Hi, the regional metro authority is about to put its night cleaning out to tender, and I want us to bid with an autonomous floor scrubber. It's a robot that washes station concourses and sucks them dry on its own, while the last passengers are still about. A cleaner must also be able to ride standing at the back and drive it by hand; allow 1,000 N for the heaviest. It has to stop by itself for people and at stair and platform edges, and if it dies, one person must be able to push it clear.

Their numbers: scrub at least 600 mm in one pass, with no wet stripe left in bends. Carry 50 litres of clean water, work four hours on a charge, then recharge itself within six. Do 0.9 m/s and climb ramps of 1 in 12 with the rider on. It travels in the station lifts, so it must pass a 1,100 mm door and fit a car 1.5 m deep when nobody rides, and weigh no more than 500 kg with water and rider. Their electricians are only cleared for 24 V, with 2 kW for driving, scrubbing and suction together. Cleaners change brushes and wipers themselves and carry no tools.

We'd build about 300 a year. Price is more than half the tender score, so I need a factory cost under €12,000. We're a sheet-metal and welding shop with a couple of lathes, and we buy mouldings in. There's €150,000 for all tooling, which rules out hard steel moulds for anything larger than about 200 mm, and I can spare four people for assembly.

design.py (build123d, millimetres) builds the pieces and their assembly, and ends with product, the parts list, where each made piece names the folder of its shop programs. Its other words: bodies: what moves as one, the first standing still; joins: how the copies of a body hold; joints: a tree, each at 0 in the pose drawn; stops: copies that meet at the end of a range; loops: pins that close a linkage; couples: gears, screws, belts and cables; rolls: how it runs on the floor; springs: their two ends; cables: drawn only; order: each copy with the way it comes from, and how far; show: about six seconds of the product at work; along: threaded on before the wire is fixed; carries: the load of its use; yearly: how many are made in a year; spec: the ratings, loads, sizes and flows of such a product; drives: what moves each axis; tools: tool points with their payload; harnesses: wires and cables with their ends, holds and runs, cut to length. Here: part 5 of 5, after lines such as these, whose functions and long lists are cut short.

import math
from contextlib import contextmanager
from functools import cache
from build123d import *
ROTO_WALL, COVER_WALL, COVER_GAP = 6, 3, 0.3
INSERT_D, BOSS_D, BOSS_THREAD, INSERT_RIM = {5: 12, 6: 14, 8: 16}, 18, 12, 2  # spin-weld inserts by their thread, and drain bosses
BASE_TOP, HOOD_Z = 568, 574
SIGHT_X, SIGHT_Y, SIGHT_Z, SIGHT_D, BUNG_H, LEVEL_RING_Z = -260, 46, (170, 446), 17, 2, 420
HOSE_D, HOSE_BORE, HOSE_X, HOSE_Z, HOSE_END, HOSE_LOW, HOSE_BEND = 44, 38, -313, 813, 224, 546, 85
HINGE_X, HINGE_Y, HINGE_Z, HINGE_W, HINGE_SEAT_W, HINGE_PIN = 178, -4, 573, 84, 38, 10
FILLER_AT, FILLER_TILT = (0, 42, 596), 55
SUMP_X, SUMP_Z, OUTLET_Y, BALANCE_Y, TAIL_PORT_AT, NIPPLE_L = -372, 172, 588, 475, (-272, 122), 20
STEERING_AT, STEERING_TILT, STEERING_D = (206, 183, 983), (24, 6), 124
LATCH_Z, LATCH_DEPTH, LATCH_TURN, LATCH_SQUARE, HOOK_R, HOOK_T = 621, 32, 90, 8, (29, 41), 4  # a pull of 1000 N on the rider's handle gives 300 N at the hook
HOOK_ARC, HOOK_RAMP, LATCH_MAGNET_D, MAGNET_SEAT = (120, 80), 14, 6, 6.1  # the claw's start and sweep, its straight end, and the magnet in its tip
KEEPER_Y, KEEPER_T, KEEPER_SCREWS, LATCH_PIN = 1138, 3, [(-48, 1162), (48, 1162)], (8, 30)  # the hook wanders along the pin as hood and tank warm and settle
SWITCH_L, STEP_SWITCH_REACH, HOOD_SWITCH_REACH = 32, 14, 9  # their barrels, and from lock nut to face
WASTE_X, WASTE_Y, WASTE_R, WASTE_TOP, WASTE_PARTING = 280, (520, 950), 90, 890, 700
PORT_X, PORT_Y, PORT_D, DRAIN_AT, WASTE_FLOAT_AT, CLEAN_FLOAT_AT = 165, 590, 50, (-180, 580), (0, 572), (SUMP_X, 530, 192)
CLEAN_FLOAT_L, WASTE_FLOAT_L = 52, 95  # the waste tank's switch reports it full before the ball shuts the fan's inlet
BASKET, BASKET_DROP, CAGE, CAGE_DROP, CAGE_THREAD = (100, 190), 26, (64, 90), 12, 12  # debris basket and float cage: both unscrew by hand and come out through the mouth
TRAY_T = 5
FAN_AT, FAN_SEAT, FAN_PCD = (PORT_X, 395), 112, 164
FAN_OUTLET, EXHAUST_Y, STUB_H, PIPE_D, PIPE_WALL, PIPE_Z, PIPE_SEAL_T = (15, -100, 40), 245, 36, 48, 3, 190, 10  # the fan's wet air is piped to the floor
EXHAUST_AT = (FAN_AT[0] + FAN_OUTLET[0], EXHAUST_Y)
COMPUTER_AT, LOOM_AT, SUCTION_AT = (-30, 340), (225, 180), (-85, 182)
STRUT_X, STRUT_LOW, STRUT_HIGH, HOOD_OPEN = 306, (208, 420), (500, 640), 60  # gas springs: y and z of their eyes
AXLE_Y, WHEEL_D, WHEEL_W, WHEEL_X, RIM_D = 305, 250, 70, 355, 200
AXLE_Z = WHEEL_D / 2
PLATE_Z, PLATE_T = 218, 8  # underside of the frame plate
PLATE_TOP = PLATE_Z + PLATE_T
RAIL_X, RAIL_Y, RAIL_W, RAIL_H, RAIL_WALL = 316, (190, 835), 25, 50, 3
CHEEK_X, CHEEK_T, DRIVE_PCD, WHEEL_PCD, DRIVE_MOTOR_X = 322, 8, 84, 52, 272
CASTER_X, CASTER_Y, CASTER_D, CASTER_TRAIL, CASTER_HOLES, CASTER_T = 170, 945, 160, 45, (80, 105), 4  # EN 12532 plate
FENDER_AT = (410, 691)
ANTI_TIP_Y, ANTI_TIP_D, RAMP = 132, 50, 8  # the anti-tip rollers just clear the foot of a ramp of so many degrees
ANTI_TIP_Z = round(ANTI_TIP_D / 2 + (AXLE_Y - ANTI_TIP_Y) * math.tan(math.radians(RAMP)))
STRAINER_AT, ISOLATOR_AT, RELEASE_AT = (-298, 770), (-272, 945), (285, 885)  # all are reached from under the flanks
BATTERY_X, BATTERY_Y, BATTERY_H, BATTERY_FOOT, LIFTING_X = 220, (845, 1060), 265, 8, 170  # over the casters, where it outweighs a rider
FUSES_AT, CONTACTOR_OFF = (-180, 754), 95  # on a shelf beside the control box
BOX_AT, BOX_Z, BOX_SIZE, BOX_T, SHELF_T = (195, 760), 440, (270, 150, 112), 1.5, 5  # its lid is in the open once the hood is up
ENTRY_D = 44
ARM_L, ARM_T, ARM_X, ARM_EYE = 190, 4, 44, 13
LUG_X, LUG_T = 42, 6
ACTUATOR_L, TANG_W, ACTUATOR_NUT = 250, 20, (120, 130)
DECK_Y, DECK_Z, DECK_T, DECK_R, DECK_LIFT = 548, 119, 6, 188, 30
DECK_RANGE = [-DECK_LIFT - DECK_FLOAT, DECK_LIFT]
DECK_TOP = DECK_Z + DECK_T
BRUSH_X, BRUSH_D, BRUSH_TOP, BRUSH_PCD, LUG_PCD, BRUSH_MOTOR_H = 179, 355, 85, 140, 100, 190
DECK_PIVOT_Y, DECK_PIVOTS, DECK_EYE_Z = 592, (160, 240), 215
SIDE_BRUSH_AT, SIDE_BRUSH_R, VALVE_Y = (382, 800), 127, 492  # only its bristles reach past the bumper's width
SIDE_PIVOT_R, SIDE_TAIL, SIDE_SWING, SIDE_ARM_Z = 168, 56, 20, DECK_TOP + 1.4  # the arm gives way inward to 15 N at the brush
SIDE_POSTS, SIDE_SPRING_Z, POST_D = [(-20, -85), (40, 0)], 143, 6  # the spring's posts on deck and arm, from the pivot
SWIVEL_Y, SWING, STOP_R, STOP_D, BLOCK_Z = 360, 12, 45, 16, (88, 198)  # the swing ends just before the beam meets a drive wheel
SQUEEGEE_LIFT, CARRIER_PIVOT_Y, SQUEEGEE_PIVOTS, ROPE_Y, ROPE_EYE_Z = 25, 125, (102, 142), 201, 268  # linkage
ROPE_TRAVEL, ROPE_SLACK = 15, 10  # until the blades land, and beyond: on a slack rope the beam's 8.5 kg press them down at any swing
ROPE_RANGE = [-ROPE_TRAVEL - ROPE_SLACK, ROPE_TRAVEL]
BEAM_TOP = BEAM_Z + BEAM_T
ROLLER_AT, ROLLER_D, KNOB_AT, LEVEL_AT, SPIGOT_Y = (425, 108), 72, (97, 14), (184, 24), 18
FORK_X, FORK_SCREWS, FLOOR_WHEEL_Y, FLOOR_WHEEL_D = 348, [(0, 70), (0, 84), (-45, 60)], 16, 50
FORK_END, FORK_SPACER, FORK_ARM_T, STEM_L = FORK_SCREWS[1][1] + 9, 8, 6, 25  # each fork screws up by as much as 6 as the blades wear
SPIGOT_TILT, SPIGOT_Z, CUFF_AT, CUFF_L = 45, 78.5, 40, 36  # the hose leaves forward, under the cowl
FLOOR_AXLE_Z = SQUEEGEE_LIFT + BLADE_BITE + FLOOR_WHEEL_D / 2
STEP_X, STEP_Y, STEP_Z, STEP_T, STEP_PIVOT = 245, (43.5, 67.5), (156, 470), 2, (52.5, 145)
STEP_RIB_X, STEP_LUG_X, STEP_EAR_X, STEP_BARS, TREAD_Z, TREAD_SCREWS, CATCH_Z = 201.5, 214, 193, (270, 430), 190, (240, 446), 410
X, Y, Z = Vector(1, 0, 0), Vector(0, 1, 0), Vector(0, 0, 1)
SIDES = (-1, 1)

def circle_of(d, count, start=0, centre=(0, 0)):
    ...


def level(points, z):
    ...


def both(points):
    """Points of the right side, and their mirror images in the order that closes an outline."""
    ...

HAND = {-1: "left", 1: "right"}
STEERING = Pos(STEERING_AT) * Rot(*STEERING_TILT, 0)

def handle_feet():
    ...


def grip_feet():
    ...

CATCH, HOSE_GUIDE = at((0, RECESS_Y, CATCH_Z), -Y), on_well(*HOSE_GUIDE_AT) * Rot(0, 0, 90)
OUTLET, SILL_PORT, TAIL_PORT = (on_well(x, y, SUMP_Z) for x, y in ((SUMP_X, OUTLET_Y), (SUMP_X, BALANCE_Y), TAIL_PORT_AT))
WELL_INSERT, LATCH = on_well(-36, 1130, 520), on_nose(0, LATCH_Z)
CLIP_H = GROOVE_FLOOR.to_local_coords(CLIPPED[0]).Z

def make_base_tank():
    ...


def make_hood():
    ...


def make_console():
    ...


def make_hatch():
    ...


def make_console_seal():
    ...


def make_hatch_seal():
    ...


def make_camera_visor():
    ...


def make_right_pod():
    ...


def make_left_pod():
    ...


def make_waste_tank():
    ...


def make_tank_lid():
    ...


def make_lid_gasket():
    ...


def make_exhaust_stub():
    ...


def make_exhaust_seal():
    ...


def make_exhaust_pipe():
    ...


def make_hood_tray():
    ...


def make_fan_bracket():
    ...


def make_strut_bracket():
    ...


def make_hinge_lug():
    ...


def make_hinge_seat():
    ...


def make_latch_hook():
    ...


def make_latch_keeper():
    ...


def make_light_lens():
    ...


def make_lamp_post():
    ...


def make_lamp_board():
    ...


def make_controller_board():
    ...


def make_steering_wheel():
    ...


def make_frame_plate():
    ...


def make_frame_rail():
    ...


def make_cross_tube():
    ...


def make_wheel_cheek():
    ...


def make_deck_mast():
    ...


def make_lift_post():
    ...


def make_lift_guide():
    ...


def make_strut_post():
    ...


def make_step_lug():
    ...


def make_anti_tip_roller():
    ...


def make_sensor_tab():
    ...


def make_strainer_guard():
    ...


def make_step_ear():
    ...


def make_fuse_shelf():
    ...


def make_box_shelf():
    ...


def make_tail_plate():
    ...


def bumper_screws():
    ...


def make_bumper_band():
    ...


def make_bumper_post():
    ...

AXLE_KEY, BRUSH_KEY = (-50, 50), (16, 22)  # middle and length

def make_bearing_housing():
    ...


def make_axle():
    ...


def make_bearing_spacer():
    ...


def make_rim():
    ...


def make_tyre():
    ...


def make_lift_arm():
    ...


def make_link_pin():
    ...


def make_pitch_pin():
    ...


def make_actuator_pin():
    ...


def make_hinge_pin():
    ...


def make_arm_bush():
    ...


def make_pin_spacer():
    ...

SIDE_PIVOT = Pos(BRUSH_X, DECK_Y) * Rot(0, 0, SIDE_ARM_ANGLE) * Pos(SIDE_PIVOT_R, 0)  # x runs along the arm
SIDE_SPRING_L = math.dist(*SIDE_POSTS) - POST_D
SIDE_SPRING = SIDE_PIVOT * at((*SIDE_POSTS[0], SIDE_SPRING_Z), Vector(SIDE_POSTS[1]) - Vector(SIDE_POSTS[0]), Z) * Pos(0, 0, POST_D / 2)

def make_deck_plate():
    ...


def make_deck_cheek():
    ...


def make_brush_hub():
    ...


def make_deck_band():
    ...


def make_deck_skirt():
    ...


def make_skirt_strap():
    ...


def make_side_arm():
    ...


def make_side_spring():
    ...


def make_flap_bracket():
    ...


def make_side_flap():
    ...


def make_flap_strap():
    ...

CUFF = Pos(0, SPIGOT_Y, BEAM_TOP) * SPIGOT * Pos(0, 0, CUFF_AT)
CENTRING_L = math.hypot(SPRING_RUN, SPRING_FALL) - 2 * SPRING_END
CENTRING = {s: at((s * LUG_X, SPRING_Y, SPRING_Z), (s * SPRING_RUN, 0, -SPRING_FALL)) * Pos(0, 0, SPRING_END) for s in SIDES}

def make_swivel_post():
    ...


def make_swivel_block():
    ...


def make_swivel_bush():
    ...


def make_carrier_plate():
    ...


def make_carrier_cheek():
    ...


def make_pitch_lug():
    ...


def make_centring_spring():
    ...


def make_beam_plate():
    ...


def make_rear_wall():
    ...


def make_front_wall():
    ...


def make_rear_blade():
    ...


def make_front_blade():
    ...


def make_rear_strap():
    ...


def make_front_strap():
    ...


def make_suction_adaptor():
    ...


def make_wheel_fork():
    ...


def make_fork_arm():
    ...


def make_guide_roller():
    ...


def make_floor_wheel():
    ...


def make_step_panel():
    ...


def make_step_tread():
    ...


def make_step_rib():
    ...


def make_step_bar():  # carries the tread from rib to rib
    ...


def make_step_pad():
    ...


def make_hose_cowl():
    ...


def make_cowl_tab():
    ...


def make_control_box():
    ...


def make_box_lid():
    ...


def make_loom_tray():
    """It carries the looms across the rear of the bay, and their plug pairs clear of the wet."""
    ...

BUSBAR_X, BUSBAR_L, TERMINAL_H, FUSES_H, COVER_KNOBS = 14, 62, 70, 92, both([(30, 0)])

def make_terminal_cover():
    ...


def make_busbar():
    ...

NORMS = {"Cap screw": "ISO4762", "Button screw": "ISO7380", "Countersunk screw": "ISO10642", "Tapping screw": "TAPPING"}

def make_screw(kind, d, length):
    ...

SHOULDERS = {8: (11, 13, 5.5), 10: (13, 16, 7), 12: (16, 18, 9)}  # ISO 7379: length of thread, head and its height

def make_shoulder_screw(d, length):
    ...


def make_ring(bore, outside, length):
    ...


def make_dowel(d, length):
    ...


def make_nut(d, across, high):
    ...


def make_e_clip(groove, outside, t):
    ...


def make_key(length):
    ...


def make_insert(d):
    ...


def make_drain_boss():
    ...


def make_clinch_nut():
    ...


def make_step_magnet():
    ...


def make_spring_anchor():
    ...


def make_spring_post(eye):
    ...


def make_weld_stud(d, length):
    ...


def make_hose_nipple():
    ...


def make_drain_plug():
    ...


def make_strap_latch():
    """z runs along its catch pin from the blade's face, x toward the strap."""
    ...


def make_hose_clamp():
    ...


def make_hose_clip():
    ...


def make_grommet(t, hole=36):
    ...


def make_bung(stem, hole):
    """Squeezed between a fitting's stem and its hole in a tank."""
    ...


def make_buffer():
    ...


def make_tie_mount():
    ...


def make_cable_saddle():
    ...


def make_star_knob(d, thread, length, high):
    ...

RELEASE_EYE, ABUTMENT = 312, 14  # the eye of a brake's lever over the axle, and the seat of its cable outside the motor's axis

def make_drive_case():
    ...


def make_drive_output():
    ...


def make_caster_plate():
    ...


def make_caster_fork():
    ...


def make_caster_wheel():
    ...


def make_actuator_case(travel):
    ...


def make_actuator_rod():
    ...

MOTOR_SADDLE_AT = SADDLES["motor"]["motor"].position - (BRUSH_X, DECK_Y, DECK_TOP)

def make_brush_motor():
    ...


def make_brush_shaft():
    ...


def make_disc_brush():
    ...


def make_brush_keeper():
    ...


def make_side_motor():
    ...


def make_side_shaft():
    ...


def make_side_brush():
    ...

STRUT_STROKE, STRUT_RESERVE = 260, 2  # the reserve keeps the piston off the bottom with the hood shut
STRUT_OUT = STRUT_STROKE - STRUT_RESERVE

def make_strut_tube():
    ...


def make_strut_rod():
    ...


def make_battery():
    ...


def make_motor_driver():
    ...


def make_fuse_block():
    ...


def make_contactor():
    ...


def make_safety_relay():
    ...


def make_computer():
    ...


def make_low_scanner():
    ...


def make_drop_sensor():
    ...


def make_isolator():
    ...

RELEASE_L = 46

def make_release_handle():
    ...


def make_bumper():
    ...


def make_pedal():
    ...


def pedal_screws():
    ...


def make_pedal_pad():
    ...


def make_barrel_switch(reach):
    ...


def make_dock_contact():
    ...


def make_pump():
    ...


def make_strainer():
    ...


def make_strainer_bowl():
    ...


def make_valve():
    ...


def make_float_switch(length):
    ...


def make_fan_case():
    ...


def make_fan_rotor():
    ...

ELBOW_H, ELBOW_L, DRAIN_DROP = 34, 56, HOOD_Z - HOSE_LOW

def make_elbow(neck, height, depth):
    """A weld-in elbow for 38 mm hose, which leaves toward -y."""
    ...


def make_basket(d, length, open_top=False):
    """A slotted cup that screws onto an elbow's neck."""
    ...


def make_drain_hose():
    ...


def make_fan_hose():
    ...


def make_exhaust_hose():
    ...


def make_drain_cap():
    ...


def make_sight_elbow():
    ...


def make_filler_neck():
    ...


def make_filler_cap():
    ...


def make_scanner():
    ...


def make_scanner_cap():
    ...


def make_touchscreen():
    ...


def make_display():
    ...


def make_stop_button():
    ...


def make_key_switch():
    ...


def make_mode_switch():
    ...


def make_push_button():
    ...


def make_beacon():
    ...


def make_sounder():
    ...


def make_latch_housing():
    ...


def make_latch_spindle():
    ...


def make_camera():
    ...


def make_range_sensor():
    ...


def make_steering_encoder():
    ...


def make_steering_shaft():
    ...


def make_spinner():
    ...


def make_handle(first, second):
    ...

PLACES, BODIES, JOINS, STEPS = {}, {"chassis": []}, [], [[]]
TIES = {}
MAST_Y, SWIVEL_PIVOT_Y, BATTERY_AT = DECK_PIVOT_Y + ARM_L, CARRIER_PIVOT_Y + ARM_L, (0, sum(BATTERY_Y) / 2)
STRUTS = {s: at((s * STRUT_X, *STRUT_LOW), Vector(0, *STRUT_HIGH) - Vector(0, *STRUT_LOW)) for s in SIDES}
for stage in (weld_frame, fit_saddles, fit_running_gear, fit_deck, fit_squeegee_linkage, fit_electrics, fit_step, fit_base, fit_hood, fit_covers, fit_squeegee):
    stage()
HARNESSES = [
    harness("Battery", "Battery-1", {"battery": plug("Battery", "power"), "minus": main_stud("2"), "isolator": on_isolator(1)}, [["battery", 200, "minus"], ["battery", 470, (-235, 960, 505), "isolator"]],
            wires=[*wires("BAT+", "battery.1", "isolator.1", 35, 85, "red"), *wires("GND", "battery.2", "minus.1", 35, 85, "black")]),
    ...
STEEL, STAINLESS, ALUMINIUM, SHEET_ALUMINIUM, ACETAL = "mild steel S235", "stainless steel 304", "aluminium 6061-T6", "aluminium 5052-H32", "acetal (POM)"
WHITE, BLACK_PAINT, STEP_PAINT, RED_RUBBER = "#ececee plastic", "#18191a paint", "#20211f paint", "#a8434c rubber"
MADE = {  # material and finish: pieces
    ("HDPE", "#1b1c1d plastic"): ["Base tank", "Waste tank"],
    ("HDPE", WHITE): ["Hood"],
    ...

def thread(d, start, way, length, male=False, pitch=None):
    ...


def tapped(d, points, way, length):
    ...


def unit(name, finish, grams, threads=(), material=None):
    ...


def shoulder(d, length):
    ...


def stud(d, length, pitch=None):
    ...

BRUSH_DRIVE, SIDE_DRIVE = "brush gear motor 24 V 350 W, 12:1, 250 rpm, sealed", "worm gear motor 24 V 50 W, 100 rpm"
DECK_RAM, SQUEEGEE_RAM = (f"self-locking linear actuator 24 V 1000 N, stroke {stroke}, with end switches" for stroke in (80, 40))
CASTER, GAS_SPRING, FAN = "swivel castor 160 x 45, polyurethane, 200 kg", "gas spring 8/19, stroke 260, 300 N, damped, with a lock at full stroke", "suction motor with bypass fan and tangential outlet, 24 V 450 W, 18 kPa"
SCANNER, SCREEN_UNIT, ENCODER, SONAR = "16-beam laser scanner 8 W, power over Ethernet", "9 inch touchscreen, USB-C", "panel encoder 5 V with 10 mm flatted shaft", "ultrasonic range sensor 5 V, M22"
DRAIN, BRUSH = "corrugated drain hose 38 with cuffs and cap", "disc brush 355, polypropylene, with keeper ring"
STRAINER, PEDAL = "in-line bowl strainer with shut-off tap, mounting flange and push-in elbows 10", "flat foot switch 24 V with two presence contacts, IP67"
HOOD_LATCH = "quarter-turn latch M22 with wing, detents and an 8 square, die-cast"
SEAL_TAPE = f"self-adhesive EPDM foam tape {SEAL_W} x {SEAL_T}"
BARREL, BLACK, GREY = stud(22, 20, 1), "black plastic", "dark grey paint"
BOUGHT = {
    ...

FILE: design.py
    "Caster fork": unit(CASTER, "zinc steel", 800),
    "Caster wheel": unit(CASTER, "grey plastic", 1000),
    "Deck actuator": unit(DECK_RAM, "aluminium", 1100),
    "Deck actuator rod": unit(DECK_RAM, "chrome", 200),
    "Squeegee actuator": unit(SQUEEGEE_RAM, "aluminium", 1100),
    "Squeegee actuator rod": unit(SQUEEGEE_RAM, "chrome", 200),
    "Brush motor": unit(BRUSH_DRIVE, GREY, 6200, tapped(5, [MOTOR_SADDLE_AT], -Z, 8)),
    "Brush motor shaft": unit(BRUSH_DRIVE, "steel", 270, [thread(8, (0, 0, 0.5), Z, 18)]),
    "Disc brush": unit(BRUSH, "#3f5f8f plastic", 1800),
    "Brush keeper": unit(BRUSH, "zinc steel", 130, material=STEEL),
    "Side motor": unit(SIDE_DRIVE, GREY, 1200, tapped(6, level(circle_of(50, 3), 0), Z, 13)),
    "Side motor shaft": unit(SIDE_DRIVE, "steel", 80, [thread(6, (0, 0, -35.5), Z, 16)]),
    "Side brush": unit("side brush 255, nylon", BLACK, 350),
    "Driving pin": unit("grooved pin ISO 8740 8 x 20, A2", "stainless steel", 8, material=STAINLESS),
    "Stop pin": unit("grooved pin ISO 8740 16 x 50, A2", "stainless steel", 79, material=STAINLESS),
    "Blade peg": unit("pin ISO 2338 6 x 8, A2", "stainless steel", 1.8, material=STAINLESS),
    "Catch pin": unit("pin ISO 2338 6 x 18, A2", "stainless steel", 4, material=STAINLESS),
    "Strap latch": unit("adjustable over-centre toggle clip 400 N, A2", "stainless steel", 30, material=STAINLESS),
    "Wide washer": unit("thick washer DIN 6340 M6, A2", "stainless steel", 4.6, material=STAINLESS),
    "Step magnet": unit("neodymium pot magnet 16 x 4.5 with stud M6, 95 N", "zinc steel", 8, stud(6, 8)),
    "Magnet": {"bought": "MAGNET 15x3"},
    "Pin clip": {"bought": "DIN6799 9"},
    "Hinge clip": {"bought": "DIN6799 8"},
    **{f"Lock nut M{d}": {"bought": f"ISO7040 M{d}"} for d in (5, 6, 8)},
    **{f"Nut M{d}": {"bought": f"ISO4032 M{d}", "finish": "stainless steel"} for d in (6, 8)},
    "Weld stud": unit("weld stud ISO 13918 PT M5 x 10", "copper", 1.5, [thread(5, (0, 0, 0), Z, 10, True)], STEEL),
    "Wheel stem": unit(f"weld stud ISO 13918 PT M8 x {STEM_L}, A2", "stainless steel", 9, [thread(8, (0, 0, 0), Z, STEM_L, True)], STAINLESS),
    "Fork spacer": unit(f"spacer 5.3 x 12 x {FORK_SPACER}, A2", "stainless steel", 6, material=STAINLESS),
    "Latch pin": unit("pin ISO 2338 8 x 30, A2", "stainless steel", 12, material=STAINLESS),
    "Latch magnet": {"bought": f"MAGNET {LATCH_MAGNET_D}x{HOOK_T}"},
    "Latch housing": unit(HOOD_LATCH, BLACK_PAINT, 55, BARREL),
    "Latch spindle": unit(HOOD_LATCH, BLACK_PAINT, 50, [thread(6, (0, 0, -LATCH_DEPTH - HOOK_T - 0.2), Z, 14.7)]),
    "Short spring post": unit("spring post M6 x 15, A2", "stainless steel", 6, stud(6, DECK_T), STAINLESS),
    "Long spring post": unit("spring post M6 x 22, A2", "stainless steel", 7, stud(6, DECK_T), STAINLESS),
    "Clinch nut": {"bought": "CLINCH M3"},
    "Standoff": {"bought": "STANDOFF M3x8"},
    "Step screw": unit("shoulder screw ISO 7379 10 x 30 M8, 12.9, zinc-flake coated", "zinc steel", 34, [thread(8, (0, 0, -30), -Z, SHOULDERS[10][0], True)]),
    "Roller screw": shoulder(10, 16),
    "Strut screw": shoulder(10, 20),
    "Wheel screw": shoulder(8, 25),
    "Tail screw": shoulder(8, 8),
    "Pivot screw": shoulder(12, 10),
    "Anti-tip screw": shoulder(12, 20),
    **{f"Insert M{d}": unit(f"closed spin-weld tank insert with brass thread M{d} x 15", "grey plastic", d, [thread(d, (0, 0, 0), -Z, 15)], "HDPE") for d in INSERT_D},
    "Drain boss": unit("spin-weld tank boss with brass thread M12 x 1.5", BLACK, 4, [thread(BOSS_THREAD, (0, 0, 0), -Z, 9, pitch=1.5)], "HDPE"),
    "Panel nut M22": unit("panel nut M22 x 1", BLACK, 3, [thread(22, (0, 0, 0), Z, 4, pitch=1)]),
    "Panel nut M12": unit("panel nut M12 x 0.75", "nickel", 1.3, [thread(12, (0, 0, 0), Z, 3, pitch=0.75)]),
    "Gas spring tube": unit(GAS_SPRING, "black paint", 260),
    "Gas spring rod": unit(GAS_SPRING, "chrome", 140),
    "Battery": unit("LiFePO4 battery 25.6 V 200 Ah in a steel case, with BMS protection, thermistor, CAN, a 150 A fuse and an SB175 socket", "#27507a paint", 52000,
                    tapped(8, both([(LIFTING_X, 0, BATTERY_H)]), -Z, 16)),
    "Motor driver": unit("sealed five-channel motor driver 24 V 80 A, CAN, with brake output, encoder outputs, inrush limiter and two safe-torque-off inputs", "aluminium", 1700),
    "Fuse block": unit("fuse block 32 V: 125 A main fuse, switched branches of 60, 60 and 10 A, a live one of 5 A, a 50 A charge input that blocks reverse current, minus bar", BLACK, 800,
                       [*tapped(6, both([(BUSBAR_X, CONTACTOR_OFF - BUSBAR_L, TERMINAL_H)]), -Z, 12), *tapped(6, level(COVER_KNOBS, FUSES_H), -Z, 14)]),
    "Contactor": unit("sealed contactor 150 A with mirror contact, coil 24 V", BLACK, 430, tapped(6, both([(BUSBAR_X, 0, TERMINAL_H)]), -Z, 12)),
    "Safety relay": unit("configurable two-channel safety relay 24 V with safe speed and direction for two encoders, edge, sensor and analogue inputs, monitored reset, contactor feedback and CAN", "yellow plastic", 320),
    "Isolator": unit("battery isolator 32 V 200 A, M22, with key and booted M8 studs, IP67", BLACK, 190, BARREL),
    "Release handle": unit("turn-to-lock pull handle M22 with Bowden cable", BLACK, 150, BARREL),
    "Hood switch": unit("fail-safe magnetic switch M12 x 1, 24 V, range 16, two safe outputs, with lock nut", "nickel", 22, stud(12, HOOD_SWITCH_REACH, 1)),
    "Beacon": unit("amber LED dome lamp M22, 12 V 2 W, IP67", "#f0a020 plastic", 35, BARREL),
    "Sounder": unit("sounder M22, 12 V, 95 dB, IP65", BLACK, 22, BARREL),
    "Drive button": unit("proportional Hall-effect push button 12 mm with enabling contact, IP67", "#44464e plastic", 8, stud(12, 18, 0.75)),
    "Drop sensor": unit("optical floor distance sensor 24 V, IP67", BLACK, 40),
    "Pedal": unit(PEDAL, BLACK, 220, tapped(5, pedal_screws(), -Z, 12)),
    "Pedal pad": unit(PEDAL, "black rubber", 35),
    "Step switch": unit("inductive proximity switch M12 x 1, 24 V, range 4, with lock nut", "nickel", 22, stud(12, STEP_SWITCH_REACH, 1)),
    "Computer": unit("fanless navigation computer 24 V 60 W with inertial sensor, CAN, radio, powered Ethernet ports and four switched 12 V outputs", "aluminium", 1600),
    "Low scanner": unit("safety laser scanner 24 V 6 W, two fields with two safe outputs each, Ethernet", BLACK, 600),
    "Bumper": unit("safety edge 65 x 60 on an aluminium rail, 45 of overtravel", BLACK, 1500, [thread(6, (p * Pos(0, 0, -LUG_T)).position, -Plane(p).z_dir, 12) for p in bumper_screws()]),
    "Dock contact": unit("charging contact 50 A on an insulating block", "nickel", 90, tapped(5, both([(19, 0, 0)]), Z, 12)),
    "Pump": unit("diaphragm pump 24 V 25 W, 2 l/min", BLACK, 800),
    "Strainer": unit(STRAINER, "grey plastic", 85, material="PP"),
    "Hose nipple": unit("push-in fitting M12 x 1.5 for 10 hose, with seal", "nickel", 22, stud(BOSS_THREAD, 9, 1.5), "brass"),
    "Strainer bowl": unit(STRAINER, "clear", 25),
    "Solenoid valve": unit("solenoid valve 24 V 8 W on a two-nozzle spray bar", BLACK, 320),
    "Float switch": unit("push-in float switch 24 V", "white plastic", 25),
    "Long float switch": unit(f"push-in float switch 24 V, upright, {WASTE_FLOAT_L} long", "white plastic", 28),
    "Suction fan": unit(FAN, "zinc steel", 2100),
    "Fan rotor": unit(FAN, "aluminium", 600),
    "Inlet elbow": unit("weld-in elbow 38 with long threaded neck", "grey plastic", 100, [thread(PORT_D, (0, 0, -BASKET_DROP), -Z, CAGE_THREAD, True, 3)], "HDPE"),
    "Debris basket": unit("screw-on strainer basket 100 x 190", "grey plastic", 120, [thread(PORT_D, (0, 0, 0), -Z, CAGE_THREAD, pitch=3)], "PP"),
    "Float shut-off": unit("weld-in elbow 38 with threaded seat for a ball float", "grey plastic", 85, [thread(PORT_D, (0, 0, -CAGE_DROP), -Z, CAGE_THREAD, True, 3)], "HDPE"),
    "Float cage": unit("screw-on cage 64 x 90 with ball float", "grey plastic", 55, [thread(PORT_D, (0, 0, 0), -Z, CAGE_THREAD, pitch=3)], "PP"),
    "Drain elbow": unit("weld-in elbow 38", "grey plastic", 50, material="HDPE"),
    "Fan hose": unit("corrugated suction hose 38 with cuffs", "black rubber", 110, material="TPE"),
    "Exhaust hose": unit("corrugated air hose 38 with cuffs", "black rubber", 80, material="TPE"),
    "Drain hose": unit(DRAIN, "black rubber", 520, material="TPE"),
    "Drain cap": unit(DRAIN, "black rubber", 40, material="TPE"),
    "Hose clamp": unit("worm-drive hose clip DIN 3017 32-50 x 9, A2", "stainless steel", 18, material=STAINLESS),
    "Hose clip": unit("snap-in pipe clip 44", BLACK, 8, material="PP"),
    "Drain plug": unit("screw plug DIN 908 M12 x 1.5 with captive seal, A2", "stainless steel", 11, stud(BOSS_THREAD, 9, 1.5), STAINLESS),
    "Hose cuff": unit("cuff for suction hose 38", "black rubber", 35, material="TPE"),
    "Sight elbow": unit("push-in tank elbow, barbed for 12 mm hose", "grey plastic", 8, material="PP"),
    "Sight tube": unit("smoked hose 12, 256 long", "#2a2d30 plastic", 36, material="PVC"),
    "Filler neck": unit("weld-in filler neck 38", BLACK, 15, [thread(38, (0, 0, 3), Z, 12, True, 3)], "HDPE"),
    "Filler cap": unit("vented filler cap 38", "#34373d plastic", 35, [thread(38, (0, 0, 4), Z, 11, pitch=3)], "PP"),
    "Laser scanner": unit(SCANNER, "#16303c plastic", 700, tapped(5, both([(36, 0, 0)]), Z, 10)),
    "Scanner cap": unit(SCANNER, "aluminium", 130),
    "Touchscreen": unit(SCREEN_UNIT, BLACK, 550),
    "Display": unit(SCREEN_UNIT, "#7f9bd0 plastic", 60),
    "Camera": unit("depth camera USB 5 V, M22", BLACK, 40, BARREL),
    "Range sensor": unit(SONAR, BLACK, 18, BARREL),
    "Range sensor face": unit(SONAR, "aluminium", 2),
    "Stop button": unit("latching emergency stop button 22 mm, two NC contacts, 24 V", "#c4243a plastic", 55, BARREL),
    "Key switch": unit("key switch 22 mm, two NO contacts, 24 V 6 A", "#e8452c plastic", 50, BARREL),
    "Mode switch": unit("key selector 22 mm, 24 V, manual or automatic", "chrome", 60, BARREL),

    "Push button": unit("push button 12 mm, IP67", "#44464e plastic", 8, stud(12, 18, 0.75)),
    "Steering encoder": unit(ENCODER, BLACK, 50, BARREL),
    "Steering shaft": unit(ENCODER, "steel", 25, [thread(5, (0, 0, 20), -Z, 10)]),
    "Spinner": unit("crank knob 11 x 22 with a thread-forming stud", BLACK, 3, stud(4, 9, -1.4)),
    "Handle": unit("bow handle 120", "chrome", 130),
    "Hood grip": unit("bow handle 120, black", BLACK_PAINT, 130),
    "Console seal": unit(SEAL_TAPE + ", 2 m", "black rubber", 12, material="foam"),
    "Hatch seal": unit(SEAL_TAPE + ", 1.6 m", "black rubber", 10, material="foam"),
    "Squeegee knob": unit("star knob 50 with stud M8 x 15", "#e8b84e plastic", 30, stud(8, 15)),
    "Lid knob": unit("star knob 40 with stud M8 x 25", BLACK, 28, stud(8, 25)),
    "Hatch knob": unit("star knob 25 with A2 stud M6 x 14", "white plastic", 9, stud(6, 14)),
    "Spirit level": unit("bull's-eye level 26 x 6", "#b4d88c plastic", 4, material="acrylic"),
    "Small bung": unit("tank grommet 10 for a 14 hole", "black rubber", 0.8, material="rubber EPDM"),
    "Large bung": unit("tank grommet 20 for a 25 hole", "black rubber", 2, material="rubber EPDM"),
    "Hose grommet": unit("grommet 68 for a 76 hole in 5 sheet", "black rubber", 12, material="rubber EPDM"),
    "Buffer": unit("push-in rubber buffer 24 x 6", "black rubber", 4, material="rubber EPDM"),
    "Box grommet": unit(f"grommet {ENTRY_D - 8} for a {ENTRY_D} hole in {BOX_T} sheet", "black rubber", 5, material="rubber EPDM"),
    "Tray grommet": unit("grommet 28 for a 36 hole in 5 sheet", "black rubber", 7, material="rubber EPDM"),
    "Plate grommet": unit("grommet 28 for a 36 hole in 8 plate", "black rubber", 8, material="rubber EPDM"),
    "Lead grommet": unit("grommet 16 for a 24 hole in 6 plate", "black rubber", 4, material="rubber EPDM"),
    "Tie mount": unit("self-adhesive cable tie mount 25 x 25", BLACK, 2, material="PA6"),
    "Cable saddle": unit("screw-on cable tie saddle for M5", BLACK, 1, material="PA6"),
    "Sight sleeve": unit("crimp sleeve for hose 12, A2", "stainless steel", 4, material=STAINLESS),
    "Level ring": unit("marker ring for hose 12", "#c8503c rubber", 0.5, material="rubber EPDM"),
    "Spring anchor": unit("spring anchor stud M8 with lock nut, A2", "stainless steel", 14, stud(8, CHEEK_T), STAINLESS),
}


def placed(piece, shape):
    return [place * shape for place in PLACES[piece]]


if __name__ == "__main__":
    assembly = Compound(children=[
        *placed("Frame plate", make_frame_plate()),  # Frame plate
        *placed("Frame rail", make_frame_rail()),  # Frame rail
        *placed("Cross tube", make_cross_tube()),  # Cross tube
        *placed("Deck mast", make_deck_mast()),  # Deck mast
        *placed("Lift post", make_lift_post()),  # Lift post
        *placed("Lift guide", make_lift_guide()),  # Lift guide
        *placed("Strut post", make_strut_post()),  # Strut post
        *placed("Wheel cheek", make_wheel_cheek()),  # Wheel cheek
        *placed("Step lug", make_step_lug()),  # Step lug
        *placed("Tail plate", make_tail_plate()),  # Tail plate
        *placed("Step ear", make_step_ear()),  # Step ear
        *placed("Box shelf", make_box_shelf()),  # Box shelf
        *placed("Fuse shelf", make_fuse_shelf()),  # Fuse shelf
        *placed("Exhaust pipe", make_exhaust_pipe()),  # Exhaust pipe
        *placed("Bumper post", make_bumper_post()),  # Bumper post
        *placed("Bumper band", make_bumper_band()),  # Bumper band
        *placed("Weld boss", make_ring(8, 16, 8)),  # Weld boss
        *placed("Sensor tab", make_sensor_tab()),  # Sensor tab
        *placed("Strainer guard", make_strainer_guard()),  # Strainer guard
        *placed("Cowl tab", make_cowl_tab()),  # Cowl tab
        *placed("Fender roller", make_guide_roller()),  # Fender roller
        *placed("Roller screw", make_shoulder_screw(10, 16)),  # Roller screw
        *placed("Drive gearmotor", make_drive_case()),  # Drive gearmotor
        *placed("Drive output", make_drive_output()),  # Drive output
        *placed("Bearing housing", make_bearing_housing()),  # Bearing housing
        *placed("Bearing outer ring", make_ring(32.1, 47, 12)),  # Bearing outer ring
        *placed("Bearing inner ring", make_ring(25, 32, 12)),  # Bearing inner ring
        *placed("Bearing spacer", make_bearing_spacer()),  # Bearing spacer
        *placed("Shaft seal", make_ring(30, 47, 7)),  # Shaft seal
        *placed("Axle", make_axle()),  # Axle
        *placed("Axle key", make_key(AXLE_KEY[1])),  # Axle key
        *placed("End washer", make_ring(8.4, 23, 4)),  # End washer
        *placed("Rim", make_rim()),  # Rim
        *placed("Tyre", make_tyre()),  # Tyre
        *placed("Caster plate", make_caster_plate()),  # Caster plate
        *placed("Caster fork", make_caster_fork()),  # Caster fork
        *placed("Caster wheel", make_caster_wheel()),  # Caster wheel
        *placed("Deck actuator", make_actuator_case(DECK_RANGE)),  # Deck actuator
        *placed("Deck actuator rod", make_actuator_rod()),  # Deck actuator rod
        *placed("Pin spacer", make_pin_spacer()),  # Pin spacer
        *placed("Actuator pin", make_actuator_pin()),  # Actuator pin
        *placed("Pin clip", make_e_clip(9, 18.5, 1.1)),  # Pin clip
        *placed("Lift arm", make_lift_arm()),  # Lift arm
        *placed("Arm bush", make_arm_bush()),  # Arm bush
        *placed("Link pin", make_link_pin()),  # Link pin
        *placed("Deck plate", make_deck_plate()),  # Deck plate
        *placed("Deck cheek", make_deck_cheek()),  # Deck cheek
        *placed("Deck band", make_deck_band()),  # Deck band
        *placed("Deck skirt", make_deck_skirt()),  # Deck skirt
        *placed("Skirt strap", make_skirt_strap()),  # Skirt strap
        *placed("Side arm", make_side_arm()),  # Side arm
        *placed("Pivot screw", make_shoulder_screw(12, 10)),  # Pivot screw
        *placed("Tail screw", make_shoulder_screw(8, 8)),  # Tail screw
        *placed("Short spring post", make_spring_post(SIDE_SPRING_Z - SIDE_ARM_Z - DECK_T)),  # Short spring post
        *placed("Long spring post", make_spring_post(SIDE_SPRING_Z - DECK_TOP)),  # Long spring post
        *placed("Side spring", make_side_spring()),  # Side spring
        *placed("Side motor", make_side_motor()),  # Side motor
        *placed("Side motor shaft", make_side_shaft()),  # Side motor shaft
        *placed("Side brush", make_side_brush()),  # Side brush
        *placed("Solenoid valve", make_valve()),  # Solenoid valve
        *placed("Brush motor", make_brush_motor()),  # Brush motor
        *placed("Brush motor shaft", make_brush_shaft()),  # Brush motor shaft
        *placed("Brush key", make_key(BRUSH_KEY[1])),  # Brush key
        *placed("Brush hub", make_brush_hub()),  # Brush hub
        *placed("Driving pin", make_dowel(8, 20)),  # Driving pin
        *placed("Magnet", make_ring(0, 15, 3)),  # Magnet
        *placed("Disc brush", make_disc_brush()),  # Disc brush
        *placed("Brush keeper", make_brush_keeper()),  # Brush keeper
        *placed("Swivel post", make_swivel_post()),  # Swivel post
        *placed("Swivel block", make_swivel_block()),  # Swivel block
        *placed("Swivel bush", make_swivel_bush()),  # Swivel bush
        *placed("Stop pin", make_dowel(STOP_D, 50)),  # Stop pin
        *placed("Carrier plate", make_carrier_plate()),  # Carrier plate
        *placed("Carrier cheek", make_carrier_cheek()),  # Carrier cheek
        *placed("Pitch lug", make_pitch_lug()),  # Pitch lug
        *placed("Pitch pin", make_pitch_pin()),  # Pitch pin
        *placed("Nut M6", make_nut(6, 10, 5.2)),  # Nut M6
        *placed("Anti-tip roller", make_anti_tip_roller()),  # Anti-tip roller
        *placed("Anti-tip screw", make_shoulder_screw(12, 20)),  # Anti-tip screw
        *placed("Centring spring", make_centring_spring()),  # Centring spring
        *placed("Plate grommet", make_grommet(PLATE_T)),  # Plate grommet
        *placed("Lead grommet", make_grommet(LUG_T, 24)),  # Lead grommet
        *placed("Motor driver", make_motor_driver()),  # Motor driver
        *placed("Fuse block", make_fuse_block()),  # Fuse block
        *placed("Contactor", make_contactor()),  # Contactor
        *placed("Busbar", make_busbar()),  # Busbar
        *placed("Control box", make_control_box()),  # Control box
        *placed("Standoff", make_ring(3, 4.2, 8)),  # Standoff
        *placed("Clinch nut", make_clinch_nut()),  # Clinch nut
        *placed("Box grommet", make_grommet(BOX_T, ENTRY_D)),  # Box grommet
        *placed("Controller board", make_controller_board()),  # Controller board
        *placed("Safety relay", make_safety_relay()),  # Safety relay
        *placed("Battery", make_battery()),  # Battery
        *placed("Loom tray", make_loom_tray()),  # Loom tray
        *placed("Squeegee actuator", make_actuator_case(ROPE_RANGE)),  # Squeegee actuator
        *placed("Squeegee actuator rod", make_actuator_rod()),  # Squeegee actuator rod
        *placed("Low scanner", make_low_scanner()),  # Low scanner
        *placed("Drop sensor", make_drop_sensor()),  # Drop sensor
        *placed("Isolator", make_isolator()),  # Isolator
        *placed("Release handle", make_release_handle()),  # Release handle
        *placed("Tie mount", make_tie_mount()),  # Tie mount
        *placed("Cable saddle", make_cable_saddle()),  # Cable saddle
        *placed("Sight sleeve", make_ring(SIGHT_D, SIGHT_D + 1, 20)),  # Sight sleeve
        *placed("Level ring", make_ring(SIGHT_D - 1, SIGHT_D + 2, 6)),  # Level ring
        *placed("Spring anchor", make_spring_anchor()),  # Spring anchor
        *placed("Gas spring tube", make_strut_tube()),  # Gas spring tube
        *placed("Gas spring rod", make_strut_rod()),  # Gas spring rod
        *placed("Strut screw", make_shoulder_screw(10, 20)),  # Strut screw
        *placed("Pump", make_pump()),  # Pump
        *placed("Bumper", make_bumper()),  # Bumper
        *placed("Dock contact", make_dock_contact()),  # Dock contact
        *placed("Step panel", make_step_panel()),  # Step panel
        *placed("Step rib", make_step_rib()),  # Step rib
        *placed("Step bar", make_step_bar()),  # Step bar
        *placed("Weld stud", make_weld_stud(5, 10)),  # Weld stud
        *placed("Range sensor", make_range_sensor()),  # Range sensor
        *placed("Range sensor face", make_ring(0, 14, 2)),  # Range sensor face
        *placed("Panel nut M22", make_nut(22, 26, 4)),  # Panel nut M22
        *placed("Step pad", make_step_pad()),  # Step pad
        *placed("Pedal", make_pedal()),  # Pedal
        *placed("Pedal pad", make_pedal_pad()),  # Pedal pad
        *placed("Step screw", make_shoulder_screw(10, 30)),  # Step screw
        *placed("Lock nut M8", make_nut(8, 13, 9.2)),  # Lock nut M8
        *placed("Step tread", make_step_tread()),  # Step tread
        *placed("Step switch", make_barrel_switch(STEP_SWITCH_REACH)),  # Step switch
        *placed("Box lid", make_box_lid()),  # Box lid
        *placed("Base tank", make_base_tank()),  # Base tank
        *placed("Insert M8", make_insert(8)),  # Insert M8
        *placed("Insert M6", make_insert(6)),  # Insert M6
        *placed("Step magnet", make_step_magnet()),  # Step magnet
        *placed("Filler neck", make_filler_neck()),  # Filler neck
        *placed("Strainer", make_strainer()),  # Strainer
        *placed("Strainer bowl", make_strainer_bowl()),  # Strainer bowl
        *placed("Terminal cover", make_terminal_cover()),  # Terminal cover
        *placed("Drain boss", make_drain_boss()),  # Drain boss
        *placed("Large bung", make_bung(20, 25)),  # Large bung
        *placed("Float switch", make_float_switch(CLEAN_FLOAT_L)),  # Float switch
        *placed("Long float switch", make_float_switch(WASTE_FLOAT_L)),  # Long float switch
        *placed("Drain plug", make_drain_plug()),  # Drain plug
        *placed("Filler cap", make_filler_cap()),  # Filler cap
        *placed("Small bung", make_bung(10, 14)),  # Small bung
        *placed("Sight tube", make_ring(12, SIGHT_D, SIGHT_Z[1] - SIGHT_Z[0] - 20)),  # Sight tube
        *placed("Sight elbow", make_sight_elbow()),  # Sight elbow
        *placed("Hinge seat", make_hinge_seat()),  # Hinge seat
        *placed("Latch keeper", make_latch_keeper()),  # Latch keeper
        *placed("Latch pin", make_dowel(*LATCH_PIN)),  # Latch pin
        *placed("Hood switch", make_barrel_switch(HOOD_SWITCH_REACH)),  # Hood switch
        *placed("Hose nipple", make_hose_nipple()),  # Hose nipple
        *placed("Flap bracket", make_flap_bracket()),  # Flap bracket
        *placed("Side flap", make_side_flap()),  # Side flap
        *placed("Flap strap", make_flap_strap()),  # Flap strap
        *placed("Lock nut M5", make_nut(5, 8, 6.2)),  # Lock nut M5
        *placed("Hose cowl", make_hose_cowl()),  # Hose cowl
        *placed("Hood tray", make_hood_tray()),  # Hood tray
        *placed("Exhaust stub", make_exhaust_stub()),  # Exhaust stub
        *placed("Exhaust seal", make_exhaust_seal()),  # Exhaust seal
        *placed("Tray grommet", make_grommet(TRAY_T)),  # Tray grommet
        *placed("Hose grommet", make_grommet(TRAY_T, 76)),  # Hose grommet
        *placed("Strut bracket", make_strut_bracket()),  # Strut bracket
        *placed("Lock nut M6", make_nut(6, 10, 7)),  # Lock nut M6
        *placed("Fan bracket", make_fan_bracket()),  # Fan bracket
        *placed("Suction fan", make_fan_case()),  # Suction fan
        *placed("Fan rotor", make_fan_rotor()),  # Fan rotor
        *placed("Computer", make_computer()),  # Computer
        *placed("Waste tank", make_waste_tank()),  # Waste tank
        *placed("Inlet elbow", make_elbow(PORT_D, ELBOW_H, BASKET_DROP + CAGE_THREAD)),  # Inlet elbow
        *placed("Float shut-off", make_elbow(PORT_D, ELBOW_H, CAGE_DROP + CAGE_THREAD)),  # Float shut-off
        *placed("Debris basket", make_basket(*BASKET, open_top=True)),  # Debris basket
        *placed("Float cage", make_basket(*CAGE)),  # Float cage
        *placed("Lid gasket", make_lid_gasket()),  # Lid gasket
        *placed("Tank lid", make_tank_lid()),  # Tank lid
        *placed("Lid knob", make_star_knob(40, 8, 25, 18)),  # Lid knob
        *placed("Drain elbow", make_elbow(38, DRAIN_DROP, ROTO_WALL)),  # Drain elbow
        *placed("Fan hose", make_fan_hose()),  # Fan hose
        *placed("Exhaust hose", make_exhaust_hose()),  # Exhaust hose
        *placed("Hose clamp", make_hose_clamp()),  # Hose clamp
        *placed("Hood", make_hood()),  # Hood
        *placed("Insert M5", make_insert(5)),  # Insert M5
        *placed("Hose clip", make_hose_clip()),  # Hose clip
        *placed("Buffer", make_buffer()),  # Buffer
        *placed("Hinge lug", make_hinge_lug()),  # Hinge lug
        *placed("Camera", make_camera()),  # Camera
        *placed("Handle", make_handle(*handle_feet())),  # Handle
        *placed("Hood grip", make_handle(*grip_feet())),  # Hood grip
        *placed("Beacon", make_beacon()),  # Beacon
        *placed("Sounder", make_sounder()),  # Sounder
        *placed("Latch housing", make_latch_housing()),  # Latch housing
        *placed("Latch spindle", make_latch_spindle()),  # Latch spindle
        *placed("Latch hook", make_latch_hook()),  # Latch hook
        *placed("Latch magnet", make_ring(0, LATCH_MAGNET_D, HOOK_T)),  # Latch magnet
        *placed("Wide washer", make_ring(6.4, 17, 3)),  # Wide washer
        *placed("Drain hose", make_drain_hose()),  # Drain hose
        *placed("Drain cap", make_drain_cap()),  # Drain cap
        *placed("Hinge pin", make_hinge_pin()),  # Hinge pin
        *placed("Hinge clip", make_e_clip(8, 16, 1)),  # Hinge clip
        *placed("Console", make_console()),  # Console
        *placed("Console seal", make_console_seal()),  # Console seal
        *placed("Touchscreen", make_touchscreen()),  # Touchscreen
        *placed("Display", make_display()),  # Display
        *placed("Light lens", make_light_lens()),  # Light lens
        *placed("Lamp post", make_lamp_post()),  # Lamp post
        *placed("Lamp board", make_lamp_board()),  # Lamp board
        *placed("Laser scanner", make_scanner()),  # Laser scanner
        *placed("Scanner cap", make_scanner_cap()),  # Scanner cap
        *placed("Stop button", make_stop_button()),  # Stop button
        *placed("Key switch", make_key_switch()),  # Key switch
        *placed("Mode switch", make_mode_switch()),  # Mode switch
        *placed("Push button", make_push_button()),  # Push button
        *placed("Drive button", make_push_button()),  # Drive button
        *placed("Panel nut M12", make_nut(12, 14, 3)),  # Panel nut M12
        *placed("Steering encoder", make_steering_encoder()),  # Steering encoder
        *placed("Steering shaft", make_steering_shaft()),  # Steering shaft
        *placed("Steering wheel", make_steering_wheel()),  # Steering wheel
        *placed("Spinner", make_spinner()),  # Spinner
        *placed("Left pod", make_left_pod()),  # Left pod
        *placed("Right pod", make_right_pod()),  # Right pod
        *placed("Hatch", make_hatch()),  # Hatch
        *placed("Hatch seal", make_hatch_seal()),  # Hatch seal
        *placed("Camera visor", make_camera_visor()),  # Camera visor
        *placed("Hatch knob", make_star_knob(25, 6, 14, 11)),  # Hatch knob
        *placed("Beam plate", make_beam_plate()),  # Beam plate
        *placed("Rear wall", make_rear_wall()),  # Rear wall
        *placed("Front wall", make_front_wall()),  # Front wall
        *placed("Blade peg", make_dowel(6, 8)),  # Blade peg
        *placed("Catch pin", make_dowel(6, 18)),  # Catch pin
        *placed("Strap latch", make_strap_latch()),  # Strap latch
        *placed("Rear blade", make_rear_blade()),  # Rear blade
        *placed("Rear strap", make_rear_strap()),  # Rear strap
        *placed("Front blade", make_front_blade()),  # Front blade
        *placed("Front strap", make_front_strap()),  # Front strap
        *placed("Suction adaptor", make_suction_adaptor()),  # Suction adaptor
        *placed("Hose cuff", make_ring(HOSE_BORE, 48, 36)),  # Hose cuff
        *placed("Spirit level", make_dowel(26, 6)),  # Spirit level
        *placed("Tip roller", make_guide_roller()),  # Tip roller
        *placed("Wheel fork", make_wheel_fork()),  # Wheel fork
        *placed("Fork arm", make_fork_arm()),  # Fork arm
        *placed("Wheel stem", make_weld_stud(8, STEM_L)),  # Wheel stem
        *placed("Nut M8", make_nut(8, 13, 6.8)),  # Nut M8
        *placed("Fork spacer", make_ring(5.3, 12, FORK_SPACER)),  # Fork spacer
        *placed("Floor wheel", make_floor_wheel()),  # Floor wheel
        *placed("Wheel screw", make_shoulder_screw(8, 25)),  # Wheel screw
        *placed("Squeegee knob", make_star_knob(50, 8, 15, 14)),  # Squeegee knob
        *placed("Button screw M4x8", make_screw("Button screw", 4, 8)),  # Button screw M4x8
        *placed("Button screw M5x10", make_screw("Button screw", 5, 10)),  # Button screw M5x10
        *placed("Button screw M5x12", make_screw("Button screw", 5, 12)),  # Button screw M5x12
        *placed("Button screw M5x16", make_screw("Button screw", 5, 16)),  # Button screw M5x16
        *placed("Button screw M5x20", make_screw("Button screw", 5, 20)),  # Button screw M5x20
        *placed("Button screw M5x6", make_screw("Button screw", 5, 6)),  # Button screw M5x6
        *placed("Button screw M5x8", make_screw("Button screw", 5, 8)),  # Button screw M5x8
        *placed("Button screw M6x16", make_screw("Button screw", 6, 16)),  # Button screw M6x16
        *placed("Button screw M6x20", make_screw("Button screw", 6, 20)),  # Button screw M6x20
        *placed("Button screw M8x16", make_screw("Button screw", 8, 16)),  # Button screw M8x16
        *placed("Button screw M8x20", make_screw("Button screw", 8, 20)),  # Button screw M8x20
        *placed("Button screw M8x25", make_screw("Button screw", 8, 25)),  # Button screw M8x25
        *placed("Cap screw M3x6", make_screw("Cap screw", 3, 6)),  # Cap screw M3x6
        *placed("Cap screw M6x12", make_screw("Cap screw", 6, 12)),  # Cap screw M6x12
        *placed("Cap screw M6x16", make_screw("Cap screw", 6, 16)),  # Cap screw M6x16
        *placed("Cap screw M6x20", make_screw("Cap screw", 6, 20)),  # Cap screw M6x20
        *placed("Cap screw M6x30", make_screw("Cap screw", 6, 30)),  # Cap screw M6x30
        *placed("Cap screw M8x12", make_screw("Cap screw", 8, 12)),  # Cap screw M8x12
        *placed("Cap screw M8x30", make_screw("Cap screw", 8, 30)),  # Cap screw M8x30
        *placed("Countersunk screw M6x16", make_screw("Countersunk screw", 6, 16)),  # Countersunk screw M6x16
        *placed("Tapping screw 2.9x9.5", make_screw("Tapping screw", 2.9, 9.5)),  # Tapping screw 2.9x9.5
    ])


def hinge(name, on, point, axis, moves=None, **words):
    return {"name": name, "type": "hinge", "on": on, "moves": moves or name, "at": point, "axis": axis, **words}


def slide(name, on, point, axis, moves, **words):
    return {**hinge(name, on, point, axis, moves, **words), "type": "slide"}


def loop(first, second, point):
    return {"between": [first, second], "at": point, "axis": X}


def drive(joint, case, output, rated, peak, speed, brake=False):
    return {"joint": joint, "by": [case, output], "rated": rated, "peak": peak, "speed": speed, "brake": brake}


def brake_release(s):
    """The Bowden cable from a handle under the flank to the seat on its motor, and the bare wire on to the brake's lever."""
    seat = Vector(s * (DRIVE_MOTOR_X + ABUTMENT), AXLE_Y, AXLE_Z + RELEASE_EYE)
    clip = TIES[f"{HAND[s]}_release"][1] + Z * 9
    sheath = [(seat, X * s), (seat + (s * 55, 60, -10), Y), (clip, Y), ((s * 325, RAIL_Y[1] - 10, 325), Vector(-s, 1.5)), ((s * RELEASE_AT[0], RELEASE_AT[1], PLATE_Z + RELEASE_L), -Z)]
    wire = [(seat, X * -s), (seat - X * s * (ABUTMENT + 39), X * -s)]
    return [{"d": d, "finish": finish, "through": [["chassis", point, way.normalized()] for point, way in line]} for d, finish, line in ((5, "black plastic", sheath), (1.5, "stainless steel", wire))]


ARM_SWING = math.degrees(math.asin(SQUEEGEE_LIFT / ARM_L))
NUMBERED = list(enumerate(HAND.items(), 1))
product = {
    "name": "Autonomous floor scrubber",
    "yearly": 300,
    "pieces": {
        **{name: {"folder": name.replace("Fender", "Tip").lower().replace(" ", "_").replace("-", "_"), "material": material, "finish": finish} for (material, finish), names in MADE.items() for name in names},
        **{name: {"bought": name.replace(kind, norm), "finish": "stainless steel"} for name in PLACES for kind, norm in NORMS.items() if name.startswith(kind)},
        **BOUGHT,
    },
    "bodies": BODIES,
    "joins": JOINS,
    "joints": [
        *(hinge(f"{side} wheel", "chassis", (s * WHEEL_X, AXLE_Y, AXLE_Z), -X) for s, side in HAND.items()),
        *(hinge(f"{side} caster", "chassis", (s * CASTER_X, CASTER_Y, PLATE_Z - 24), Z) for s, side in HAND.items()),
        *(hinge(f"{side} caster wheel", f"{side} caster", (s * CASTER_X, CASTER_Y - CASTER_TRAIL, CASTER_D / 2), -X) for s, side in HAND.items()),
        hinge("deck actuator", "chassis", (0, DECK_Y, DECK_EYE_Z + ACTUATOR_L), X),
        slide("deck lift", "deck actuator", (0, DECK_Y, DECK_EYE_Z + 80), Z, "deck rod", range=DECK_RANGE),
        hinge("deck upper arm", "chassis", (0, MAST_Y, DECK_PIVOTS[1]), -X),
        hinge("deck lower arm", "chassis", (0, MAST_Y, DECK_PIVOTS[0]), -X),
        hinge("deck", "deck upper arm", (0, DECK_PIVOT_Y, DECK_PIVOTS[1]), X),
        *(hinge(f"{side} brush", "deck", (s * BRUSH_X, DECK_Y, DECK_TOP), Z * s) for s, side in HAND.items()),
        hinge("side arm", "deck", SIDE_PIVOT.position + Z * SIDE_ARM_Z, Z, range=[0, SIDE_SWING]),
        hinge("side brush", "side arm", (*SIDE_BRUSH_AT, SIDE_ARM_Z + DECK_T), Z),
        hinge("squeegee swing", "chassis", (0, SWIVEL_Y, sum(BLOCK_Z) / 2), Z, "swivel", range=[-SWING, SWING]),
        slide("squeegee lift", "chassis", (0, ROPE_Y, ROPE_EYE_Z + 80), Z, "squeegee rod", range=ROPE_RANGE),
        hinge("squeegee upper arm", "swivel", (0, SWIVEL_PIVOT_Y, SQUEEGEE_PIVOTS[1]), -X),
        hinge("squeegee lower arm", "swivel", (0, SWIVEL_PIVOT_Y, SQUEEGEE_PIVOTS[0]), -X),
        hinge("squeegee", "squeegee upper arm", (0, CARRIER_PIVOT_Y, SQUEEGEE_PIVOTS[1]), X),
        *(hinge(f"{side} tip roller", "squeegee", (s * ROLLER_AT[0], ROLLER_AT[1], BEAM_TOP), Z) for s, side in HAND.items()),
        *(hinge(f"{side} floor wheel", "squeegee", (s * FORK_X, FLOOR_WHEEL_Y, FLOOR_AXLE_Z), -X) for s, side in HAND.items()),
        hinge("fender roller", "chassis", (*FENDER_AT, PLATE_Z), Z),
        *(hinge(f"{side} anti-tip roller", "chassis", (s * STEP_LUG_X, ANTI_TIP_Y, ANTI_TIP_Z), -X) for s, side in HAND.items()),
        hinge("step", "chassis", (0, *STEP_PIVOT), X, range=[0, 90], holds_by=["Step magnet-1", "Step tread-1"]),
        # Shut and drained, the hood weighs 225 N m and the gas springs give 150, which leaves 65 N at the grip. They damp its fall, and lock at the end of their stroke
        hinge("tank tilt", "chassis", (0, HINGE_Y, HINGE_Z), X, "hood", range=[0, HOOD_OPEN], holds_by=["Gas spring tube-2", "Gas spring rod-2"], after={"hood latch": LATCH_TURN}),
        hinge("hood latch", "hood", LATCH.position, -Plane(LATCH).z_dir, range=[0, LATCH_TURN], holds_by=["Latch housing-1", "Latch spindle-1"]),
        *(hinge(f"{side} strut", "chassis", STRUTS[s].position, X) for s, side in HAND.items()),
        *(slide(f"{side} strut stroke", f"{side} strut", STRUTS[s].position, Plane(STRUTS[s]).z_dir, f"{side} strut tube", range=[-STRUT_RESERVE, STRUT_OUT]) for s, side in HAND.items()),
        hinge("fan", "hood", (*FAN_AT, HOOD_Z + FAN_SEAT), Z, "fan rotor"),
        hinge("steering wheel", "hood", STEERING_AT, Plane(STEERING).z_dir),
    ],
    "loops": [
        loop("deck lower arm", "deck", (0, DECK_PIVOT_Y, DECK_PIVOTS[0])),
        loop("deck rod", "deck", (0, DECK_Y, DECK_EYE_Z)),
        loop("squeegee lower arm", "squeegee", (0, CARRIER_PIVOT_Y, SQUEEGEE_PIVOTS[0])),
        *(loop(f"{side} strut tube", "hood", (s * STRUT_X, *STRUT_HIGH)) for s, side in HAND.items()),
    ],
    "couples": [{"follows": "squeegee upper arm", "drive": "squeegee lift", "ratio": ARM_SWING / ROPE_TRAVEL, "cable": True}],
    "stops": [
        *({"joint": "squeegee swing", "at": s * SWING, "between": ["Stop pin-1", "Frame plate-1"]} for s in SIDES),
        {"joint": "step", "at": 0, "between": ["Step tread-1", "Step magnet-1"]},
        {"joint": "step", "at": 90, "between": ["Step rib-2", "Tail plate-2"]},
        {"joint": "tank tilt", "at": 0, "between": ["Buffer-1", "Base tank-1"]},
        *({"joint": "hood latch", "at": turn, "between": ["Latch spindle-1", "Latch housing-1"]} for turn in (0, LATCH_TURN)),
        *({"joint": "side arm", "at": turn, "between": ["Side arm-1", "Tail screw-1"]} for turn in (0, SIDE_SWING)),
    ],
    "springs": [
        *({"copy": f"Centring spring-{k}", "from": ["chassis", (CENTRING[s] * Pos(0, 0, CENTRING_L)).position], "to": ["squeegee", CENTRING[s].position]} for k, (s, _) in NUMBERED),
        {"copy": "Side spring-1", "from": ["deck", SIDE_SPRING.position], "to": ["side arm", (SIDE_SPRING * Pos(0, 0, SIDE_SPRING_L)).position]},
    ],
    "drives": [
        *(drive(f"{side} wheel", f"Drive gearmotor-{k}", f"Drive output-{k}", 35, 70, 504, True) for k, (_, side) in NUMBERED),
        *(drive(f"{side} brush", f"Brush motor-{k}", f"Brush motor shaft-{k}", 11, 22, 1500) for k, (_, side) in NUMBERED),
        drive("side brush", "Side motor-1", "Side motor shaft-1", 3, 6, 600),
        drive("deck lift", "Deck actuator-1", "Deck actuator rod-1", 1000, 1200, 15, True),
        drive("squeegee lift", "Squeegee actuator-1", "Squeegee actuator rod-1", 1000, 1200, 10, True),
        drive("fan", "Suction fan-1", "Fan rotor-1", 0.2, 0.4, 108000),
    ],
    "tools": [{"on": "Waste tank-1", "at": (0, sum(WASTE_Y) / 2, WASTE_PARTING), "payload_kg": 50}],
    "rolls": {"along": Y, "wheels": [*([f"{side} wheel", f"Tyre-{k}"] for k, (_, side) in NUMBERED), *([f"{side} caster wheel", f"Caster wheel-{k}"] for k, (_, side) in NUMBERED)]},

    # Rails: the battery gives 25.6 V through its own fuse, the SB175 plug, the isolator, whose key is under the left flank, and the 125 A main fuse (Battery, Main lead).
    # VBAT, 5 A, goes by the key switch to the computer and the safety relay, so that nothing draws current with the key off.
    # VM, behind the contactor, feeds each motor driver through 60 A and the controller board through 10 A; the board makes 5 V and 3.3 V for itself and the range sensors.
    # The computer gives 12 V to the lamps, the beacons and the sounder, 5 V by USB, and power by Ethernet. The dock charges with 40 A through the fuse block (Charge left, Charge right); the battery tells its state by CAN (Battery data).
    # Left driver: left wheel with encoder and brake (Wheel left), left brush (Deck left). Right driver: right wheel and brush likewise, side brush and valve, suction fan (Main loom, Hood loom).
    # Controller board, by the Main loom: both actuators, pump, clean-water float, range sensors, CAN.
    # Safety relay (Main loom): the stop button, the hood switch, the bumper, the low scanner's near field or one of the four drop sensors opens the contactor and, as the second channel,
    # the drivers' ENABLE lines: every motor and actuator stops, the valve shuts and the brakes close. So does any break of its limits, which it watches on both wheels' encoders (Driver link, Main loom):
    # 1.1 m/s ahead; 0.3 m/s, which the bumper's travel covers, with anything in the scanner's far field of 1.5 m; 0.3 m/s in reverse and in turns on the spot.
    # It stays off until the fourth button is pressed and let go, and refuses if the mirror contact shows the contactor welded.
    # Only while that button and a drive button are both held does it mute the tripped bumper, field or drop sensor, and then it allows 0.1 m/s, away from the trip and no other way.
    # With the step down it allows only manual driving. The pedal just tells that a rider stands there; the speed comes from a drive button beside the handle (Hood loom),
    # which must be pressed after the pedal, and held. The drivers then pull away at no more than 0.3 m/s², to keep the casters down. With no power, a pull handle under each flank frees that wheel's brake for pushing; the drivers try both brakes at every reset.
    # Computer: lamps, horn button, mode key, steering encoder and waste float (Console loom); screen, top scanner and side cameras on cables of their own; nose camera, beacons and sounder (Nose loom).
    # The beacons flash whenever the machine may move; the sounder warns before it starts and while it reverses, and is the rider's horn.
    "cables": [
        {"d": 3, "finish": "stainless steel", "through": [["squeegee rod", (0, ROPE_Y, ROPE_EYE_Z - 12), -Z], ["squeegee upper arm", (0, ROPE_Y, SQUEEGEE_PIVOTS[1] + 20), -Z]]},
        {"d": HOSE_D, "finish": "black rubber", "through": [*(["squeegee", (CUFF * Pos(0, 0, run)).position, Plane(CUFF).z_dir] for run in (CUFF_L - 1, 110)), ["squeegee", (0, 142, PLATE_TOP), Z],
                                                            ["chassis", (HOSE_GUIDE * Pos(0, 0, CLIP_H)).position, Z],
                                                            ["hood", (*SUCTION_AT, HOOD_Z), Z], ["hood", (-PORT_X, PORT_Y - ELBOW_L, WASTE_TOP + ELBOW_H), Y]]},
        *(cord for s in SIDES for cord in brake_release(s)),
    ],
    "harnesses": HARNESSES,
    "order": STEPS[0],
    "show": [
        {"move": {"deck lift": -DECK_LIFT, "squeegee lift": -ROPE_TRAVEL}, "light": True, "seconds": 1},
        {"move": {"roll": 600, "left brush": 1800, "right brush": 1800, "side brush": 900, "fan": 3600, "squeegee swing": 10}, "seconds": 2, "steady": True},
        {"move": {"roll": 1200, "left brush": 3600, "right brush": 3600, "side brush": 1800, "fan": 7200, "squeegee swing": -10}, "seconds": 2, "steady": True},
        {"move": {"deck lift": DECK_LIFT, "squeegee lift": 0, "squeegee swing": 0, "hood latch": LATCH_TURN}, "seconds": 1},
        {"move": {"tank tilt": HOOD_OPEN, "step": 90}, "seconds": 1.5},
        {"move": {"tank tilt": 0, "step": 0, "deck lift": 0}, "seconds": 1},
        {"move": {"hood latch": 0}, "seconds": 0.5},
    ],
    "carries": [{"on": ["Base tank-1"], "newtons": 750}, {"on": ["Waste tank-1"], "newtons": 500}],
    "spec": {"grams": 270000, "volts": 24, "watts": 2000, "loads": [{"joint": "step", "newtons": 1000}], "flows": [  # the empty mass is an estimate
        {"of": "water", "bar": 0.05, "in": FILLER_AT, "out": (OUTLET * Pos(0, 0, NIPPLE_L - 4)).position, "bore": 6},
        {"of": "air", "bar": 0.18, "in": (-PORT_X, PORT_Y - ELBOW_L + 5, WASTE_TOP + ELBOW_H), "out": (*EXHAUST_AT, PIPE_Z + 5), "bore": 6}]},
}
